**Hand-over after the visit: charge controller for small wind turbines**

The customer sells three-phase turbines for cabins, boats and remote pumps. They need an MPPT charge controller to go between turbine and battery. Present units fail from damp and give nothing in light wind. They want 20,000 a year.

**Electrical**
- 12 V and 24 V lead-acid batteries, recognised without a setting.
- 20 A charging current, all day, in still air at 40 °C.
- Charging must begin with the turbine at half the battery voltage (6 V on a 12 V battery), taking at least 5 A from it.
- At most 1.5 mA from the battery in a calm.
- The rotor must not run free when the battery is full or comes off. Unloaded, the turbine reaches 70 V. Its winding tolerates a short circuit: up to 40 A for a few seconds until the rotor stalls, then a few amperes.
- A reversed battery must do no harm. The installer fits a 25 A fuse at the battery.

**Fitting**
- Flat panel, often wood, drilled for four M4 screws: 86 mm across the cable direction, 48 mm along it.
- Space: 110 mm across, 115 mm along, 32 mm high, without leads. Mass up to 650 g.
- All leads leave at one end, with at least 100 mm free. Installers fit their own terminals, and they tug on the leads.
- The owner must see at a glance whether it is charging or holding the rotor.
- IP67. Failed units are replaced whole.

**Our side**
We are an electronics assembler. This volume carries dedicated tooling. Large parts and leads are soldered by hand at benches, so every joint must be open to the iron and to inspection before the unit is closed.

---

**What the brief comes down to**

Three things set the design: heat in a sealed box, a turbine that must never run unloaded, and water at every lead and screw. The main path has to carry 20 A without a break.

**Decisions**

**1. Keep the heat small enough for a plain case.**
A bridge of Schottky diodes drops about 0.5 V twice, so 2 × 0.5 V × 20 A = 20 W. Six MOSFETs, each with its own controller, bring the whole unit to an estimated 9 W. The case has about 0.019 m² of exposed surface. At 12 W/m²K, 9 W warms it by about 40 K, and the diode bridge alone would warm it by nearly 90 K. I take the MOSFETs and need no fins.

**2. Fill the case with resin.**
A gasketed box full of air would leave the board little heat path beyond its four standoffs. The board is 68 x 82 mm and sits 8 mm above the floor. Through epoxy of 1.3 W/mK, 9 W needs 9 × 0.008 / (1.3 × 0.0056) = 10 K. Still air conducts about fifty times worse. Resin also covers the live metal, and units are replaced whole, so nobody needs to get back in.

**3. Short the rotor instead of burning its power.**
A dump resistor would have to shed up to 20 A × 29 V = 580 W, which this case cannot do. The three lower MOSFETs short the phases instead, at 14.5 or 29 V, and the heat goes into the generator.

If the battery comes off, a zener diode fires a 50 A thyristor across the rail at about 35 V, without firmware. The 60 V MOSFETs and 63 V capacitors therefore never have to stand 70 V. Firmware then takes the current over with the MOSFET brake, because the bridge's body diodes can bear the full fault only for less than a second.

**4. Boost light wind with one small choke.**
Raising 6 V to 14 V takes 57% duty. Twenty turns on a ring of 68 nH per turn squared give 27 µH, and about 17 µH at 6 A. At 100 kHz the ripple is 6 × 0.57 / (17 µH × 100 kHz) = 2 A. On a 24 V battery it is 4 A, so a 5 A input peaks at 7 A, under the 8 A pulse limit. At 6 A the peak just reaches that limit.

The 1.5 mm wire has 1.77 mm² and carries 3.4 A/mm². Above half the battery's voltage the choke works; once the rail passes the battery, a bypass MOSFET carries the current round it.

**5. A cover on a flanged base, not a tube with end caps.**
The thyristor needs the metal floor, and its screw lies 42 mm from the nearer end. In a closed tube no driver could come down on it without one more hole in the roof. With a lift-off cover, every screw inside is driven from above.

A resin-filled box using the whole permitted space would hold 405 cm³, over 800 g at 2 g/cm³. So only the middle is boxed. The cover is 76 mm wide, which leaves 1 mm beside an 8 mm M4 head. The panel screws pass through open flanges 10 mm wide, outside the sealed space.

**6. Lay the tall parts down.**
The board's top is at 14.1 mm. A 16 mm capacitor standing 0.5 mm above it, under a 2 mm roof, would need 32.6 mm. Lying down it is 10 mm high, and the wound choke is 9.8 mm. The roof's top comes to 28.5 mm, with 1.9 mm of resin space over the capacitors.

**7. Put the thyristor under the board.**
It lies on the floor on a 0.25 mm insulating pad, with its legs bent up into the board. A shoulder bush insulates its screw. A 6.4 mm hole in the board passes the 6 mm bush and the driver.

**8. One seal for five leads and the lamp.**
Separate grommets would have to be threaded through closed holes in the cover after the leads were soldered. Instead one EPDM seal carries everything in a row at 10.5 mm height. The cover's front wall has a notch open at the bottom and comes straight down over the seal. Each rubber sleeve is squeezed from 1.1 to 0.8 mm, or 27%.

The leads are 2.5 mm² in silicone, good for about 25 A in a group of five. They run straight to slotted lands under the board, and resin locks the soldered ends against a tug.

In a plain bezel the lamp would shine along the panel, 90° away from an owner in front of it. So it sits in a clear light guide that stands 10 mm out of the cover and ends in a 45° slant. Polycarbonate, with an index of 1.59, reflects whole what meets its surface at more than arcsin(1/1.59) = 39°, so the slant turns the light to the front. The cover rises 15 mm above the guide and hides it only from an eye more than about 34° round toward the far end.

**Making, at 20,000 a year**
- **Base:** aluminium 6063-T6, extruded, sawn, drilled and tapped from below, anodised. It needs one constant section; thicknesses run from 3.5 to 6.5 mm.
- **Cover:** aluminium A380, die-cast in one piece, tapped, powder coated. It needs draft, a wall of about 2 mm and no side openings that call for slides.
- **Lead seal:** EPDM, moulded between two plates that open along the leads.
- **Light guide:** clear polycarbonate, injection-moulded. The mould parts along its axis and round the slant, and a pin forms the hole for the LED.
- **Thermal pad and label:** cut on steel-rule dies, with rounded corners.
- **Choke:** pressed alloy-powder ring with one layer of enamelled wire, leaving the eye open for the winder.
- **Board:** two-layer FR4, 1.6 mm, 70 µm copper, with all surface-mounted parts on top.
- **Resin:** alumina-filled epoxy, metered in through one roof hole while air leaves by the other.
- **Bought:** thyristor, bush, two capacitors, two-colour LED, hot-surface sign, M3 standoffs and screws.

**Assembly**
1. Reflow the board and load the firmware. With the board loose in a jig, solder on the thyristor, LED, choke and capacitors.
2. Push the light guide into the seal with its slant toward the base, thread the leads through, slide the seal over the LED, with clear glue in the guide, and solder the leads.
3. Inspect both faces and test, while every joint is still open.
4. Lay the pad on the base and screw in the standoffs with thread sealant.
5. Lower the board with glue under the seal. Drive the tab screw, with its bush on it and thread sealant, at 0.4 N m, then the four board screws.
6. Run sealant round the cover's rim, lower the cover and drive four countersunk screws from below, with thread sealant.
7. Pour and cure the resin, test again, and stick the label over both holes and the hot-surface sign on the label.

**Check against the brief**

| Target | Verdict |
|---|---|
| 110 x 115 x 32 mm | Met: 96 x 110 x 28.8 mm, over light guide, label and sign |
| 650 g | Met by estimate: 550 g, resin the largest share |
| M4 holes, 86 x 48 mm | Met: four holes of 4.5 mm |
| Leads at one end, 100 mm free | Met: at least 119 mm |
| Tugs on the leads | To be tested |
| Lamp readable at a glance | To be tested: green for charging, red for holding the rotor, turned to the front by the light guide's 45° end; to be tried in daylight |
| 12/24 V recognised | To be tested: firmware decides at 18 V |
| 20 A at 40 °C | Not shown: estimated case about 80 °C, but the board may reach 80 + 10 = 90 °C, over the thermistor's 85 °C. Its place or limit must change before release; then to be tested |
| 5 A from half battery voltage | To be tested: the sums allow it on both batteries |
| 1.5 mA in a calm | To be tested: estimate 0.3 mA |
| Rotor held, battery full or lost | Missed if the battery is lost while the firmware is halted: the body diodes may burn open and free the rotor. The rest is to be tested on a generator |
| Reversed battery | To be tested: a guard MOSFET in the black lead blocks it. With the turbine turning it must stand 35 + 24 = 59 V, so it needs a higher rating than the other MOSFETs' 60 V |
| IP67 | To be tested |
| Joints open before closing | Met |
| 20,000 a year | To be tested: base, cover, seal, light guide, pad and label have their own tooling, but the bench time for hand soldering is not yet measured |

**Weak spots**
- At 20 A in 40 °C air the case is near 80 °C and hot to touch. The label therefore carries the yellow hot-surface sign, ISO 7010 W017; a guard would hinder the cooling, which has at most 5 K to spare. The thermistor brakes the rotor at 85 °C, so a hotter day stops charging; on the board, up to 10 K above the case, it could do so at 40 °C already. The hottest MOSFET is estimated at 111 °C on wood, and 122 °C if every MOSFET has its highest resistance.
- Nine screw holes pass through the base under the cover and rely on thread sealant.
- After a lost battery, the body diodes depend on firmware taking over in time. If they burn open the rotor runs free, so the zener diode that fires the thyristor must also switch on the three lower MOSFETs, without firmware and from stored charge, until the rotor stalls; to be tried on a generator with the firmware halted.
- The rotor must be one that stalls when shorted.

**Open points**
- The circuit has no brake that works without firmware yet. Its switching, and the charge that it must store to last until the rotor stalls, have to be worked out.
- This holds up the release, because the brake keeps people from harm.
- The thermistor's new place or limit, and a guard MOSFET rated above 60 V, must also be chosen before release.

design.py (build123d, millimetres) builds the pieces and their assembly, and ends with product, the parts list, where each made piece names the folder of its shop programs. Its other words: joins: how the copies of a body hold; order: each copy with the way it comes from, and how far; show: about six seconds of the product at work; stands: false if it is held, hung or bolted down; mounted: what a wall, door or bench holds; in_place: wound, tied or threaded where it sits; yearly: how many are made in a year; spec: the ratings, loads, sizes and flows of such a product; tools: tool points with their payload; harnesses: wires and cables with their ends, holds and runs, cut to length.

FILE: design.py
"""Potted MPPT wind charge controller, 12/24 V, 20 A: a die-cast cover on an extruded, flanged base."""
from math import cos, radians, sin

from build123d import *


# Rating
VOLTS, AMPS = 24, 20
PHASE_AMPS = round(AMPS * (2 / 3) ** 0.5, 1)

# Screws: ISO metric M3
M3, M3_PITCH, M3_CLEAR, M3_SINK = 3, 0.5, 3.4, 6.8
SUNK_SCREW_L, TAB_SCREW_L, BOARD_SCREW_L = 12, 6, 5

# Base; all heights count from its underside
LENGTH, WIDTH = 100, 96
FLANGE_T, FLOOR_T, PROFILE_R = 3.5, 4.5, 0.5
RAIL_IN, RAIL_OUT, RAIL_TOP, RAIL_SLOPE = 25.5, 35.5, 6.5, 10
FIXING_D, FIXING_X, FIXING_Y = 4.5, 86, 48  # ISO 273 medium holes for M4
SCREW_X = 29.5  # line of the screws in each rail

# Cover and label
COVER_W, HEIGHT, CORNER_R, EDGE_R, DRAFT = 76, 28.5, 3, 1.5, 1
SEAM = 0.3  # gap for the sealant between rim and base
RIM_Z = FLANGE_T + SEAM
WALL, CORE_DRAFT, CORE_R = 2, 2, 0.8
BOSS_D, BOSS_Y, BOSS_THREAD = 6, 45.5, 7
FILL_D, FILL_Y, FILL_DRAFT = 7, 42, 8  # resin goes in at one hole, air leaves by the other
LABEL_W, LABEL_L, LABEL_T, LABEL_R = 71, 96, 0.2, 3
SIGN_SIDE, SIGN_T, SIGN_R = 25, 0.1, 1.5  # hot-surface triangle on the label

# Leads and lamp, in one row across the front wall; one seal carries them all
ROW_Z = 10.5
LEAD_D = 4  # 2.5 mm2 in 180 C silicone: good for 31.8 A, and 25.4 A among five
LEAD_INSIDE, LEAD_GRIP, LEAD_END_Y = 7.5, 3, 48
LEAD_X = {"U": -21, "V": -13.5, "W": -6, "BAT+": 5, "BAT-": 10.5}
FRONT = -LENGTH / 2
NOTCH_LEFT, NOTCH_RIGHT, NOTCH_DRAFT = -RAIL_IN, 23.5, 10
NOTCH_X, NOTCH_W, NOTCH_H = (NOTCH_LEFT + NOTCH_RIGHT) / 2, NOTCH_RIGHT - NOTCH_LEFT, ROW_Z - FLOOR_T
COLLAR_D, COLLAR_OUT, COLLAR_R = 6.4, 1.5, 0.6
SEAL_BACK, SEAL_TOP, SEAL_LEAD_IN, SLEEVE_T = 2, 15.5, 1.2, 0.8
SLEEVE_SQUEEZE, BORE_SQUEEZE, LAND_SQUEEZE = 0.2, 0.4, 0.3  # 27% of a sleeve's wall
LAMP_X, LED_D, LED_IN = 18.5, 3, 3  # LED size T-1
GUIDE_D, GUIDE_OUT = 6.2, 10
SHANK_D, BARB_D, BARB_L = 5, 5.6, 1
PASSAGES = [*[(x, LEAD_D) for x in LEAD_X.values()], (LAMP_X, SHANK_D)]

# The crowbar's thyristor (JEDEC TO-220AB) is screwed to the floor, legs bent up into the board
DEVICE_W, BODY_L, BODY_T, TAB_L, TAB_T, LEG_PITCH = 10.2, 9.1, 4.5, 6.4, 1.3, 2.54
DEVICE_X, DEVICE_Y, LEG_REACH = 18, -8, 3.2
TAB_HOLE, TAB_HOLE_Y = 3.8, LEG_REACH + 12.7
BUSH_D, BUSH_T, BUSH_NECK, BUSH_BORE = 6, 0.8, 3.7, 3.2
PAD_W, PAD_L, PAD_T, PAD_R, PAD_HOLE_Y = 13, 19, 0.25, 1, 5
DEVICE_Z = FLOOR_T + PAD_T

# Board; the leads lie flat against its underside. At full charge no MOSFET on it loses over 1.3 W.
BOARD_W, BOARD_L, BOARD_T, BOARD_R = 68, 82, 1.6, 2
BOARD_HOLE, BOARD_PITCH, ACCESS_D = 3.2, 73, 6.4
POST_AF, POST_H, POST_STUD, POST_THREAD = 5.5, 6, 6, 4
LEG_HOLE, CAN_HOLE, LEG_PROUD = 1.3, 0.9, 1
LAND_W, LAND_L, LAND_Y, SLOT_W, SLOT_L = 3.2, 8, -35.5, 1, 6  # a plated slot anchors each lead's land
LED_HOLE, LED_PAD_Y = 0.9, -39.2
CAN_D, CAN_L, CAN_PITCH, CAN_X, CAN_Y = 10, 16, 5, 28, 0  # bulk capacitors
STAND_OFF = 0.5  # resin runs under the choke and the capacitors
BOARD_Z = RAIL_TOP + POST_H
BOARD_TOP = BOARD_Z + BOARD_T
TAIL_L = STAND_OFF + BOARD_T + LEG_PROUD
# The surface-mounted parts take their room in the resin as blocks (x, y, width, length, height)
CHIP_FIELDS = [(-13, 27.5, 22, 21, 2.6), (-28.5, 16, 9, 28, 2), (-6, 2, 36, 30, 1.9), (-1, 2, 26, 2, 2.6),
               (18, 5, 8, 21, 2.6), (27, 17.5, 11, 32, 2.6), (19.5, -27, 24, 21, 2.6)]

# Boost choke: 20 turns on a powder ring of 68 nH a turn squared give 27 uH, about 17 at the full 6 A
RING_OD, RING_ID, RING_H, RING_R = 20.3, 12.7, 6.4, 0.6
BOOST_AMPS, BOOST_HZ = 6, 100000
TURNS, WIRE_D, BUILD = 20, 1.5, 1.7
CHOKE_X, CHOKE_Y, TAIL_ANGLE, TAIL_HOLE = 8.5, 28, 15, 1.8
TAIL_R = (RING_OD + BUILD) / 2
TAILS = [(TAIL_R * cos(radians(a)), TAIL_R * sin(radians(a))) for a in (-TAIL_ANGLE, TAIL_ANGLE)]

# Hole patterns
SIDES = (-1, 1)
FIXINGS = [(i * FIXING_X / 2, j * FIXING_Y / 2) for i in SIDES for j in SIDES]
COVER_SCREWS = [(i * SCREW_X, j * BOSS_Y) for i in SIDES for j in SIDES]
BOARD_SCREWS = [(i * SCREW_X, j * BOARD_PITCH / 2) for i in SIDES for j in SIDES]
TAB_SCREW = (DEVICE_X, DEVICE_Y + TAB_HOLE_Y)
DEVICE_LEGS = [(-LEG_PITCH, 0), (0, -LEG_PITCH), (LEG_PITCH, 0)]
LED_LEGS = (-LEG_PITCH / 2, LEG_PITCH / 2)
CAN_LEGS = (-CAN_PITCH / 2, CAN_PITCH / 2)

ON_EDGE = (Align.CENTER, Align.MIN)
STANDING = (Align.CENTER, Align.CENTER, Align.MIN)
HANGING = (Align.CENTER, Align.CENTER, Align.MAX)
FRONT_FACE = Plane.XZ.offset(LENGTH / 2)


def base_section():
    """The extrusion: two flanges, two rails, and the floor between them."""
    with BuildSketch() as section:
        Rectangle(WIDTH, FLANGE_T, align=ON_EDGE)
        with Locations((0, FLANGE_T)):
            Trapezoid(2 * RAIL_OUT, RAIL_TOP - FLANGE_T, 90 - RAIL_SLOPE, align=ON_EDGE)
        with Locations((0, FLOOR_T)):
            Rectangle(2 * RAIL_IN, RAIL_TOP, align=ON_EDGE, mode=Mode.SUBTRACT)
        fillet(section.vertices(), PROFILE_R)
    return section.sketch


def make_base():
    with BuildPart() as base:
        with BuildSketch(Plane.XZ):
            add(base_section())
        extrude(amount=LENGTH / 2, both=True)
        with Locations(*FIXINGS):
            Hole(FIXING_D / 2)
        with Locations(TAB_SCREW, *BOARD_SCREWS):  # tapped
            Hole(M3 / 2)
        with Locations(*[Location((x, y, 0), (180, 0, 0)) for x, y in COVER_SCREWS]):
            CounterSinkHole(M3_CLEAR / 2, M3_SINK / 2, counter_sink_angle=90)
    return base.part


def notch_section(higher=0, wider=0):
    """The opening for the seal: a wedge, arched over each lead and the lamp."""
    with BuildSketch() as notch:
        with Locations((NOTCH_X, FLOOR_T)):
            Trapezoid(NOTCH_W + wider, NOTCH_H + higher, 90 - NOTCH_DRAFT, align=ON_EDGE)
        for x, d in PASSAGES:
            with Locations((x, ROW_Z)):
                Circle((d + wider) / 2 + SLEEVE_T)
    return notch.sketch


def cover_outside():
    with BuildPart() as outside:
        with BuildSketch(Plane.XY.offset(RIM_Z)):
            RectangleRounded(COVER_W, LENGTH, CORNER_R)
        extrude(amount=HEIGHT - RIM_Z, taper=DRAFT)
        fillet(outside.edges().group_by(Axis.Z)[-1], EDGE_R)
    return outside.part


def cover_room():
    """The inside of the cover, with four screw bosses and two holes for the resin."""
    with BuildPart() as room:
        with BuildSketch(Plane.XY.offset(RIM_Z)):
            Rectangle(COVER_W - 2 * WALL, LENGTH - 2 * WALL)
            for x, y in COVER_SCREWS:
                SlotCenterPoint((x, y / BOSS_Y * LENGTH / 2), (x, y), BOSS_D, mode=Mode.SUBTRACT)
        extrude(amount=HEIGHT - WALL - RIM_Z, taper=CORE_DRAFT)
        fillet(room.edges() - room.edges().group_by(Axis.Z)[0], CORE_R)
        with BuildSketch(Plane.XY.offset(HEIGHT - WALL)):
            with GridLocations(0, 2 * FILL_Y, 1, 2):
                Circle(FILL_D / 2)
        extrude(amount=WALL, taper=FILL_DRAFT)
    return room.part


def cover_casting():
    with BuildPart() as casting:
        add(cover_outside())
        add(cover_room(), mode=Mode.SUBTRACT)
        # The bosses stand on the rails
        Box(2 * RAIL_OUT, LENGTH - 2 * WALL, RAIL_TOP, align=STANDING, mode=Mode.SUBTRACT)
        # The end walls follow the steps of the base
        with BuildSketch(FRONT_FACE, Plane.XZ.offset(WALL - LENGTH / 2)):
            add(base_section())
            offset(amount=SEAM)
        extrude(amount=-WALL, mode=Mode.SUBTRACT)
        with BuildSketch(FRONT_FACE):
            add(notch_section())
        extrude(amount=-WALL - SEAL_BACK, mode=Mode.SUBTRACT)
    return casting.part


def make_cover():
    with BuildPart() as cover:
        add(cover_casting())
        with Locations(*[(x, y, RAIL_TOP) for x, y in COVER_SCREWS]):  # tapped
            Cylinder(M3 / 2, BOSS_THREAD, align=STANDING, mode=Mode.SUBTRACT)
    return cover.part


def make_label():
    with BuildPart() as label:
        with BuildSketch():
            RectangleRounded(LABEL_W, LABEL_L, LABEL_R)
        extrude(amount=LABEL_T)
    return label.part


def make_hot_sign():
    with BuildPart() as sign:
        with BuildSketch() as triangle:
            RegularPolygon(SIGN_SIDE / 3 ** 0.5, 3, rotation=90)
            fillet(triangle.vertices(), SIGN_R)
        extrude(amount=SIGN_T)
    return sign.part


def make_lead_seal():
    """At its free size, with a flat foot. The cover's wall comes down between the collars and the back."""
    with BuildPart() as collar:
        Cylinder(COLLAR_D / 2, COLLAR_OUT, align=STANDING)
        fillet(collar.edges().filter_by(GeomType.CIRCLE), COLLAR_R)
    with BuildPart() as seal:
        with BuildSketch(FRONT_FACE.offset(-WALL)), Locations((NOTCH_X, FLOOR_T)):
            Rectangle(NOTCH_W, SEAL_TOP - FLOOR_T, align=ON_EDGE)
        extrude(amount=-SEAL_BACK)
        chamfer(seal.edges().group_by(Axis.Z)[-1].sort_by(Axis.Y)[0], SEAL_LEAD_IN)
        with BuildSketch(FRONT_FACE):
            add(notch_section(LAND_SQUEEZE, SLEEVE_SQUEEZE))
        extrude(amount=-WALL)
        with Locations(*[FRONT_FACE * Pos(x, ROW_Z) for x in LEAD_X.values()]):
            add(collar.part)
        for x, d in PASSAGES:
            with Locations(FRONT_FACE * Pos(x, ROW_Z)):
                Hole((d - BORE_SQUEEZE) / 2)
    return seal.part


def make_thermal_pad():
    with BuildPart() as pad:
        with BuildSketch():
            RectangleRounded(PAD_W, PAD_L, PAD_R)
            with Locations((0, PAD_HOLE_Y)):
                Circle(BUSH_BORE / 2, mode=Mode.SUBTRACT)
        extrude(amount=PAD_T)
    return pad.part


def board_blank():
    """The outline, and the hole through which the tab screw is driven."""
    with BuildPart() as blank:
        with BuildSketch():
            RectangleRounded(BOARD_W, BOARD_L, BOARD_R)
        extrude(amount=BOARD_T)
        with Locations(TAB_SCREW):
            Hole(ACCESS_D / 2)
    return blank.part


def make_board():
    holes = [(BOARD_HOLE, BOARD_SCREWS),
             (LEG_HOLE, [(DEVICE_X + x, DEVICE_Y + y) for x, y in DEVICE_LEGS]),
             (CAN_HOLE, [(side * CAN_X + leg, CAN_Y) for side in SIDES for leg in CAN_LEGS]),
             (TAIL_HOLE, [(CHOKE_X + x, CHOKE_Y + y) for x, y in TAILS]),
             (LED_HOLE, [(LAMP_X + x, LED_PAD_Y) for x in LED_LEGS])]
    with BuildPart() as board:
        add(board_blank())
        for d, places in holes:
            with Locations(*places):
                Hole(d / 2)
        with BuildSketch(), Locations(*[(x, LAND_Y) for x in LEAD_X.values()]):
            SlotOverall(SLOT_L, SLOT_W, rotation=90)
        extrude(amount=BOARD_T, mode=Mode.SUBTRACT)
    return board.part


def ring(over=0):
    """The choke's core, grown all round by `over`."""
    with BuildPart() as toroid:
        with BuildSketch(Plane.XZ):
            with Locations(((RING_OD + RING_ID) / 4, BUILD + RING_H / 2)):
                RectangleRounded((RING_OD - RING_ID) / 2 + 2 * over, RING_H + 2 * over, RING_R + over)
        revolve()
    return toroid.part


def make_choke_core():
    return ring()


def make_choke_winding():
    with BuildPart() as winding:
        add(ring(BUILD))  # the turns as one shell
        with Locations((RING_OD / 2, 0, BUILD + RING_H - RING_R)):  # the core shows between first and last turn
            Box(RING_OD, WIRE_D, RING_H, align=STANDING, mode=Mode.SUBTRACT)
        with BuildSketch(Plane.XY.offset(-TAIL_L)):
            with Locations(*TAILS):
                Circle(WIRE_D / 2)
        extrude(amount=TAIL_L + BUILD + RING_H / 2)
        add(ring(), mode=Mode.SUBTRACT)
    return winding.part


def make_thyristor():
    """Tab down, the body toward +y; the outer legs rise at y = 0, the middle one a pitch ahead of them."""
    leg_w, leg_t, leg_z = 0.8, 0.5, 2.4
    with BuildPart() as device:
        with BuildSketch(), Locations((0, LEG_REACH)):
            Rectangle(DEVICE_W, BODY_L, align=ON_EDGE)
        extrude(amount=BODY_T)
        with BuildSketch(), Locations((0, LEG_REACH + BODY_L)):
            Rectangle(DEVICE_W, TAB_L, align=ON_EDGE)
        extrude(amount=TAB_T)
        with Locations((0, TAB_HOLE_Y)):
            Hole(TAB_HOLE / 2)
        for x, y in DEVICE_LEGS:
            with Locations((x, y, leg_z)):
                Box(leg_w, LEG_REACH - y, leg_t, align=(Align.CENTER, Align.MIN, Align.MIN))
                Box(leg_w, leg_t, BOARD_TOP + LEG_PROUD - DEVICE_Z - leg_z, align=STANDING)
    return device.part


def make_tab_bush():
    with BuildPart() as bush:
        Cylinder(BUSH_D / 2, BUSH_T, align=STANDING)
        Cylinder(BUSH_NECK / 2, TAB_T, align=HANGING)
        Hole(BUSH_BORE / 2)
    return bush.part


def make_capacitor():
    """A radial can lying toward -y on z = 0, its legs bent down at y = 0."""
    leg_r, reach = 0.3, 2.5
    with BuildPart() as can:
        with BuildSketch(Plane.XZ.offset(reach)), Locations((0, CAN_D / 2)):
            Circle(CAN_D / 2)
        extrude(amount=CAN_L)
        fillet(can.edges().filter_by(GeomType.CIRCLE), 0.8)
        with BuildSketch(Plane.XZ), Locations(*[(x, CAN_D / 2) for x in CAN_LEGS]):
            Circle(leg_r - 0.05)
        extrude(amount=reach)
        with Locations(*[(x, 0, CAN_D / 2 + leg_r) for x in CAN_LEGS]):
            Cylinder(leg_r, CAN_D / 2 + leg_r + TAIL_L, align=HANGING)
    return can.part


def make_led():
    """The lens along +z from the front of its flange; the legs are bent toward +y."""
    leg, lens_l, reach = 0.5, 4.3, LED_PAD_Y - FRONT - LED_IN
    with BuildPart() as led:
        Cylinder(LED_D / 2, lens_l, align=STANDING)
        fillet(led.edges().sort_by(Axis.Z)[-1], 1.4)
        Cylinder(3.8 / 2, 1, align=HANGING)
        with Locations(*[(x, 0, -reach) for x in LED_LEGS]):
            Box(leg, leg, reach, align=STANDING)
            Box(leg, BOARD_TOP + LEG_PROUD - ROW_Z, leg, align=(Align.CENTER, Align.MIN, Align.CENTER))
    return led.part


def make_light_guide():
    """Its barb catches behind the seal; a cone leads the lens in from the back. The slant turns the light toward +y."""
    grip, bore, back_bore, bore_l, blunt = WALL + SEAL_BACK, LED_D + 0.1, 4, 4, 0.5
    with BuildPart() as guide:
        Cylinder(GUIDE_D / 2, GUIDE_OUT, align=STANDING)
        with Locations(Location((0, 0, GUIDE_OUT - GUIDE_D / 2 + blunt), (45, 0, 0))):
            Box(2 * GUIDE_D, 2 * GUIDE_D, GUIDE_D, align=STANDING, mode=Mode.SUBTRACT)
        Cylinder(SHANK_D / 2, grip, align=HANGING)
        with Locations((0, 0, -grip)):
            Cone((SHANK_D - BORE_SQUEEZE) / 2, BARB_D / 2, BARB_L, align=HANGING)
        with Locations((0, 0, 0.5 - LED_IN)):
            Cylinder(bore / 2, bore_l, align=STANDING, mode=Mode.SUBTRACT)  # closed in front of the lens
            Cylinder(back_bore / 2, grip, align=HANGING, mode=Mode.SUBTRACT)
            Cone(back_bore / 2, bore / 2, 0.8, align=STANDING, mode=Mode.SUBTRACT)
    return guide.part


def make_standoff():
    with BuildPart() as post:
        with BuildSketch():
            RegularPolygon(POST_AF / 2, 6, major_radius=False)
        extrude(amount=POST_H)
        Cylinder(M3 / 2, POST_STUD, align=HANGING)
        with Locations((0, 0, POST_H)):
            Hole(M3 / 2, POST_THREAD)
    return post.part


def make_sunk_screw():
    with BuildPart() as screw:  # ISO 10642
        Cylinder(M3 / 2, SUNK_SCREW_L, align=HANGING)
        Cone(M3 / 2, 6.72 / 2, 1.86, align=HANGING)
        with BuildSketch():
            RegularPolygon(1, 6, major_radius=False)
        extrude(amount=-1.3, mode=Mode.SUBTRACT)
    return screw.part


def make_pan_screw(length):
    with BuildPart() as screw:  # ISO 7045
        Cylinder(5.6 / 2, 2.4, align=STANDING)
        fillet(screw.edges().sort_by(Axis.Z)[-1], 1.3)
        with BuildSketch(screw.faces().sort_by(Axis.Z)[-1]):
            Rectangle(2.8, 0.7)
            Rectangle(0.7, 2.8)
        extrude(amount=-1.4, mode=Mode.SUBTRACT)
        Cylinder(M3 / 2, length, align=HANGING)
    return screw.part


# Where the pieces inside stand
PAD_AT = Location((DEVICE_X, DEVICE_Y + TAB_HOLE_Y - PAD_HOLE_Y, FLOOR_T))
DEVICE_AT = Location((DEVICE_X, DEVICE_Y, DEVICE_Z))
BUSH_AT = Location((*TAB_SCREW, DEVICE_Z + TAB_T))
TAB_SCREW_AT = Location((*TAB_SCREW, DEVICE_Z + TAB_T + BUSH_T))
POST_AT = [Location((x, y, RAIL_TOP)) for x, y in BOARD_SCREWS]
BOARD_SCREW_AT = [Location((x, y, BOARD_TOP)) for x, y in BOARD_SCREWS]
CAN_AT = [Location((side * CAN_X, CAN_Y, BOARD_TOP + STAND_OFF)) for side in SIDES]
BOARD_AT = Location((0, 0, BOARD_Z))
CHOKE_AT = Location((CHOKE_X, CHOKE_Y, BOARD_TOP + STAND_OFF))
LED_AT = Location((LAMP_X, FRONT + LED_IN, ROW_Z), (90, 0, 0))
GUIDE_AT = Location((LAMP_X, FRONT, ROW_Z), (90, 0, 0))


def make_potting():
    """The resin fills all that the pieces leave free."""
    buried = [(make_thermal_pad(), [PAD_AT]), (make_thyristor(), [DEVICE_AT]), (make_tab_bush(), [BUSH_AT]),
              (make_pan_screw(TAB_SCREW_L), [TAB_SCREW_AT]), (make_standoff(), POST_AT), (board_blank(), [BOARD_AT]),
              (make_pan_screw(BOARD_SCREW_L), BOARD_SCREW_AT), (make_capacitor(), CAN_AT),
              (make_choke_core(), [CHOKE_AT]), (make_choke_winding(), [CHOKE_AT]),
              (make_led(), [LED_AT]), (make_light_guide(), [GUIDE_AT])]
    with BuildPart() as potting:
        add(cover_room())
        add([make_base(), make_lead_seal()], mode=Mode.SUBTRACT)
        for piece, places in buried:
            with Locations(*places):
                add(piece, mode=Mode.SUBTRACT)
        with BuildSketch(FRONT_FACE), Locations(*[(x, ROW_Z) for x in LEAD_X.values()]):  # the leads
            Circle(LEAD_D / 2)
        extrude(amount=FRONT - LAND_Y - LAND_L / 2, mode=Mode.SUBTRACT)
        with Locations(*[(x, LAND_Y, BOARD_Z) for x in LEAD_X.values()]):  # their solder
            Box(LAND_W, BOARD_L + 2 * LAND_Y, BOARD_Z - ROW_Z, align=HANGING, mode=Mode.SUBTRACT)
        for x, y, width, length, height in CHIP_FIELDS:
            with Locations((x, y, BOARD_TOP)):
                Box(width, length, height, align=STANDING, mode=Mode.SUBTRACT)
    return potting.solids().sort_by(SortBy.VOLUME)[-1]


if __name__ == "__main__":
    capacitor, standoff = make_capacitor(), make_standoff()
    sunk_screw, board_screw = make_sunk_screw(), make_pan_screw(BOARD_SCREW_L)
    assembly = Compound(children=[
        Location() * make_base(),  # Base-1
        Location() * make_cover(),  # Cover-1
        Location((0, 0, HEIGHT)) * make_label(),  # Label-1
        Location((0, 0, HEIGHT + LABEL_T)) * make_hot_sign(),  # Hot sign-1
        Location() * make_lead_seal(),  # Lead seal-1
        PAD_AT * make_thermal_pad(),  # Thermal pad-1
        DEVICE_AT * make_thyristor(),  # Thyristor-1
        BUSH_AT * make_tab_bush(),  # Tab bush-1
        TAB_SCREW_AT * make_pan_screw(TAB_SCREW_L),  # Tab screw-1
        *[place * standoff for place in POST_AT],  # Standoff
        BOARD_AT * make_board(),  # Board-1
        *[place * board_screw for place in BOARD_SCREW_AT],  # Board screw
        CHOKE_AT * make_choke_core(),  # Choke core-1
        CHOKE_AT * make_choke_winding(),  # Choke winding-1
        *[place * capacitor for place in CAN_AT],  # Capacitor
        LED_AT * make_led(),  # LED-1
        GUIDE_AT * make_light_guide(),  # Light guide-1
        *[Location((x, y, 0), (180, 0, 0)) * sunk_screw for x, y in COVER_SCREWS],  # Cover screw
        Location() * make_potting(),  # Potting-1
    ])


def copies(name, count):
    return [f"{name}-{n + 1}" for n in range(count)]


def lead(n, net, colour, amps, fold_x, reach, length):
    """Its tinned end is lapped on a land and runs straight out through the seal; as packed, it is folded under the base."""
    x, low = LEAD_X[net], -LEAD_D / 2 - 0.3
    middle = Vector((x + fold_x) / 2, FRONT - COLLAR_OUT, (ROW_Z + low) / 2)
    across, outward = Vector((x - fold_x) / 2, 0, (ROW_Z - low) / 2), Vector(0, -reach, 0)
    loop = [list(middle + across * cos(radians(a)) + outward * sin(radians(a))) for a in (45, 90, 135, 180)]
    grip_y = FRONT + WALL + LEAD_GRIP
    return {"name": f"Lead {net}", "after": "@seal",
            "ends": {"board": {"on": "Board-1", "ref": f"J{n}", "by": "solder", "at": [x, LAND_Y, ROW_Z], "out": [0, -1, 0]},
                     "tail": {"by": "open", "at": [fold_x, LEAD_END_Y, low], "out": [0, -1, 0]}},
            "holds": {"seal": {"by": "Lead seal-1", "at": [x, FRONT + WALL, ROW_Z], "along": [0, -1, 0]},
                      "resin": {"by": "Potting-1", "after": "Potting-1", "at": [x, grip_y, ROW_Z], "along": [0, -1, 0]}},
            "runs": [["board", LEAD_INSIDE, "resin", LEAD_GRIP, "seal"],
                     {"via": ["seal", length, *loop, "tail"], "dressed": True}],
            "wires": [[net, "board.1", "tail.1", f"2.5 mm2 {colour} silicone", amps]]}


def from_above(*names):
    return {"put": list(names), "from": [0, 0, 1], "travel": 30}


def from_below(*names):
    return {"put": list(names), "from": [0, 0, -1], "travel": 15}


def from_front(name):
    return {"put": [name], "from": [0, -1, 0], "travel": 15}


product = {
    "name": "MPPT wind charge controller",
    "yearly": 20000,
    "pieces": {
        "Base": {"folder": "base", "material": "aluminium 6063-T6", "finish": "black anodised"},
        "Cover": {"folder": "cover", "material": "aluminium A380", "finish": "black paint"},  # powder coat
        "Label": {"folder": "label", "material": "PET", "finish": "#ff8020 plastic"},
        "Lead seal": {"folder": "lead_seal", "material": "rubber EPDM", "finish": "black rubber"},
        "Light guide": {"folder": "light_guide", "material": "polycarbonate", "finish": "clear"},
        # The pad is ceramic-filled silicone of 3 W/mK on glass cloth, tacky on its underside
        "Thermal pad": {"folder": "thermal_pad", "material": "silicone", "finish": "grey rubber"},
        "Board": {"folder": "board", "material": "FR4"},
        # The powder is an iron-silicon-aluminium alloy
        "Choke core": {"folder": "choke_core", "material": "powder core iron", "finish": "black epoxy"},
        "Choke winding": {"folder": "choke_winding", "material": "copper winding", "finish": "copper"},
        # The epoxy is filled with alumina to 1.3 W/mK, and heavier than the plain grade
        "Potting": {"folder": "potting", "material": "cast epoxy", "finish": "dark grey plastic"},
        "Thyristor": {"bought": "thyristor TN5015H-6T, TO-220AB, 50 A", "finish": "black plastic", "grams": 2},
        "Tab bush": {"bought": "insulating shoulder bush for TO-220 and M3", "material": "PPS-GF40",
                     "finish": "white plastic", "grams": 0.05},
        "Capacitor": {"bought": "radial hybrid polymer capacitor 150 uF 63 V 125 C, ripple 3.5 A, 10 x 16",
                      "finish": "aluminium", "grams": 2},
        "LED": {"bought": "red/green LED T-1, two leads, 2 V 0.01 W", "finish": "clear", "grams": 0.2},
        "Hot sign": {"bought": "self-adhesive hot-surface sign W017, 25 mm", "material": "PET",
                     "finish": "#ffd000 plastic", "grams": 0.04},
        "Standoff": {"bought": f"hexagon standoff M3 x {POST_H}, male-female", "material": "free-cutting steel 11SMnPb30",
                     "finish": "zinc steel", "grams": 1.3,
                     "threads": [{"male": True, "d": M3, "pitch": M3_PITCH, "from": [0, 0, 0], "to": [0, 0, -POST_STUD]},
                                 {"male": False, "d": M3, "pitch": M3_PITCH, "from": [0, 0, POST_H],
                                  "to": [0, 0, POST_H - POST_THREAD]}]},
        "Tab screw": {"bought": f"ISO7045 M3x{TAB_SCREW_L}", "finish": "stainless steel"},
        "Cover screw": {"bought": f"ISO10642 M3x{SUNK_SCREW_L}", "finish": "stainless steel"},
        "Board screw": {"bought": f"ISO7045 M3x{BOARD_SCREW_L}"},
    },
    "joins": [
        *[[part, "Board-1", "solder"] for part in ("Thyristor-1", *copies("Capacitor", 2), "LED-1", "Choke winding-1")],
        # Anaerobic thread sealant locks these threads and shuts the base's tapped holes against resin and water
        *[[screw, "Base-1", "glue"] for screw in ("Tab screw-1", *copies("Standoff", 4))],
        *[[screw, "Cover-1", "glue"] for screw in copies("Cover screw", 4)],
        ["Choke winding-1", "Choke core-1", "glue"],  # wound tight, and bonded only by the potting
        ["Lead seal-1", "Base-1", "glue"],
        ["Lead seal-1", "Cover-1", "glue"],  # one bead of sealant runs round the cover's rim and keeps the resin in
        ["Cover-1", "Base-1", "glue"],
        ["Light guide-1", "Lead seal-1", "snap"],
        ["LED-1", "Light guide-1", "glue"],
        ["Potting-1", "Board-1", "glue"],
        ["Potting-1", "Cover-1", "glue"],
        ["Potting-1", "Base-1", "glue"],
        ["Label-1", "Cover-1", "glue"],
        ["Hot sign-1", "Label-1", "glue"],
    ],
    "order": [
        {"put": ["Base-1"]},
        from_above("Thermal pad-1", *copies("Standoff", 4)),
        {"group": "choke", "steps": [{"put": ["Choke core-1"]}, {"put": ["Choke winding-1"], "in_place": "wound"}]},
        {"group": "seal", "steps": [{"put": ["Lead seal-1"]}, from_front("Light guide-1")]},
        # Every joint is soldered, inspected and tried on a generator with the board loose and both its faces open.
        # A jig with pins at the base's tapped holes places the thyristor and the lamp while their legs are soldered.
        {"group": "board", "steps": [{"put": ["Board-1"]}, from_below("Thyristor-1", "LED-1"), from_above("@choke"),
                                     from_above(*copies("Capacitor", 2)), from_front("@seal")]},
        from_above("@board"),
        from_above("Tab bush-1"),  # it rides on its screw through the board
        from_above("Tab screw-1"),  # 0.4 N m
        from_above(*copies("Board screw", 4)),
        from_above("Cover-1"),
        from_below(*copies("Cover screw", 4)),
        {"put": ["Potting-1"], "in_place": "poured"},
        from_above("Label-1"),
        from_above("Hot sign-1"),
    ],
    "harnesses": [lead(1, "U", "green", PHASE_AMPS, fold_x=7, reach=11.5, length=142),
                  lead(2, "V", "green", PHASE_AMPS, fold_x=-2.5, reach=7, length=126),
                  lead(3, "W", "green", PHASE_AMPS, fold_x=2, reach=6.5, length=124),
                  lead(4, "BAT+", "red", AMPS, fold_x=11.5, reach=6.5, length=124),
                  lead(5, "BAT-", "black", AMPS, fold_x=16, reach=6, length=123)],
    "show": [{"light": True, "seconds": 2}, {"light": False, "seconds": 1}, {"light": True, "seconds": 3}],
    "stands": False,
    "mounted": ["Base-1"],
    # The turbine's frequency follows the wind and the battery side is DC: 100 Hz is the rated point
    # No fuse is potted in: the installer's 25 A fuse at the battery guards the leads and breaks the 1 kA
    "spec": {"size": [LENGTH + GUIDE_OUT, WIDTH, HEIGHT + LABEL_T + SIGN_T], "grams": 550,
             "volts": VOLTS, "amps": AMPS, "hz": 100, "ka": 1,
             "bil_kv": 0.5, "watts_lost": 9, "cooling": "AN", "ip": 67,
             "mates": [["Base-1", f"holes {FIXING_X}"], ["Base-1", f"holes {FIXING_Y}"]],
             "swap": {"pull": [0, 0, 1], "grip": "Cover-1", "release": "four M4 screws", "live": False, "tools": True}},
}
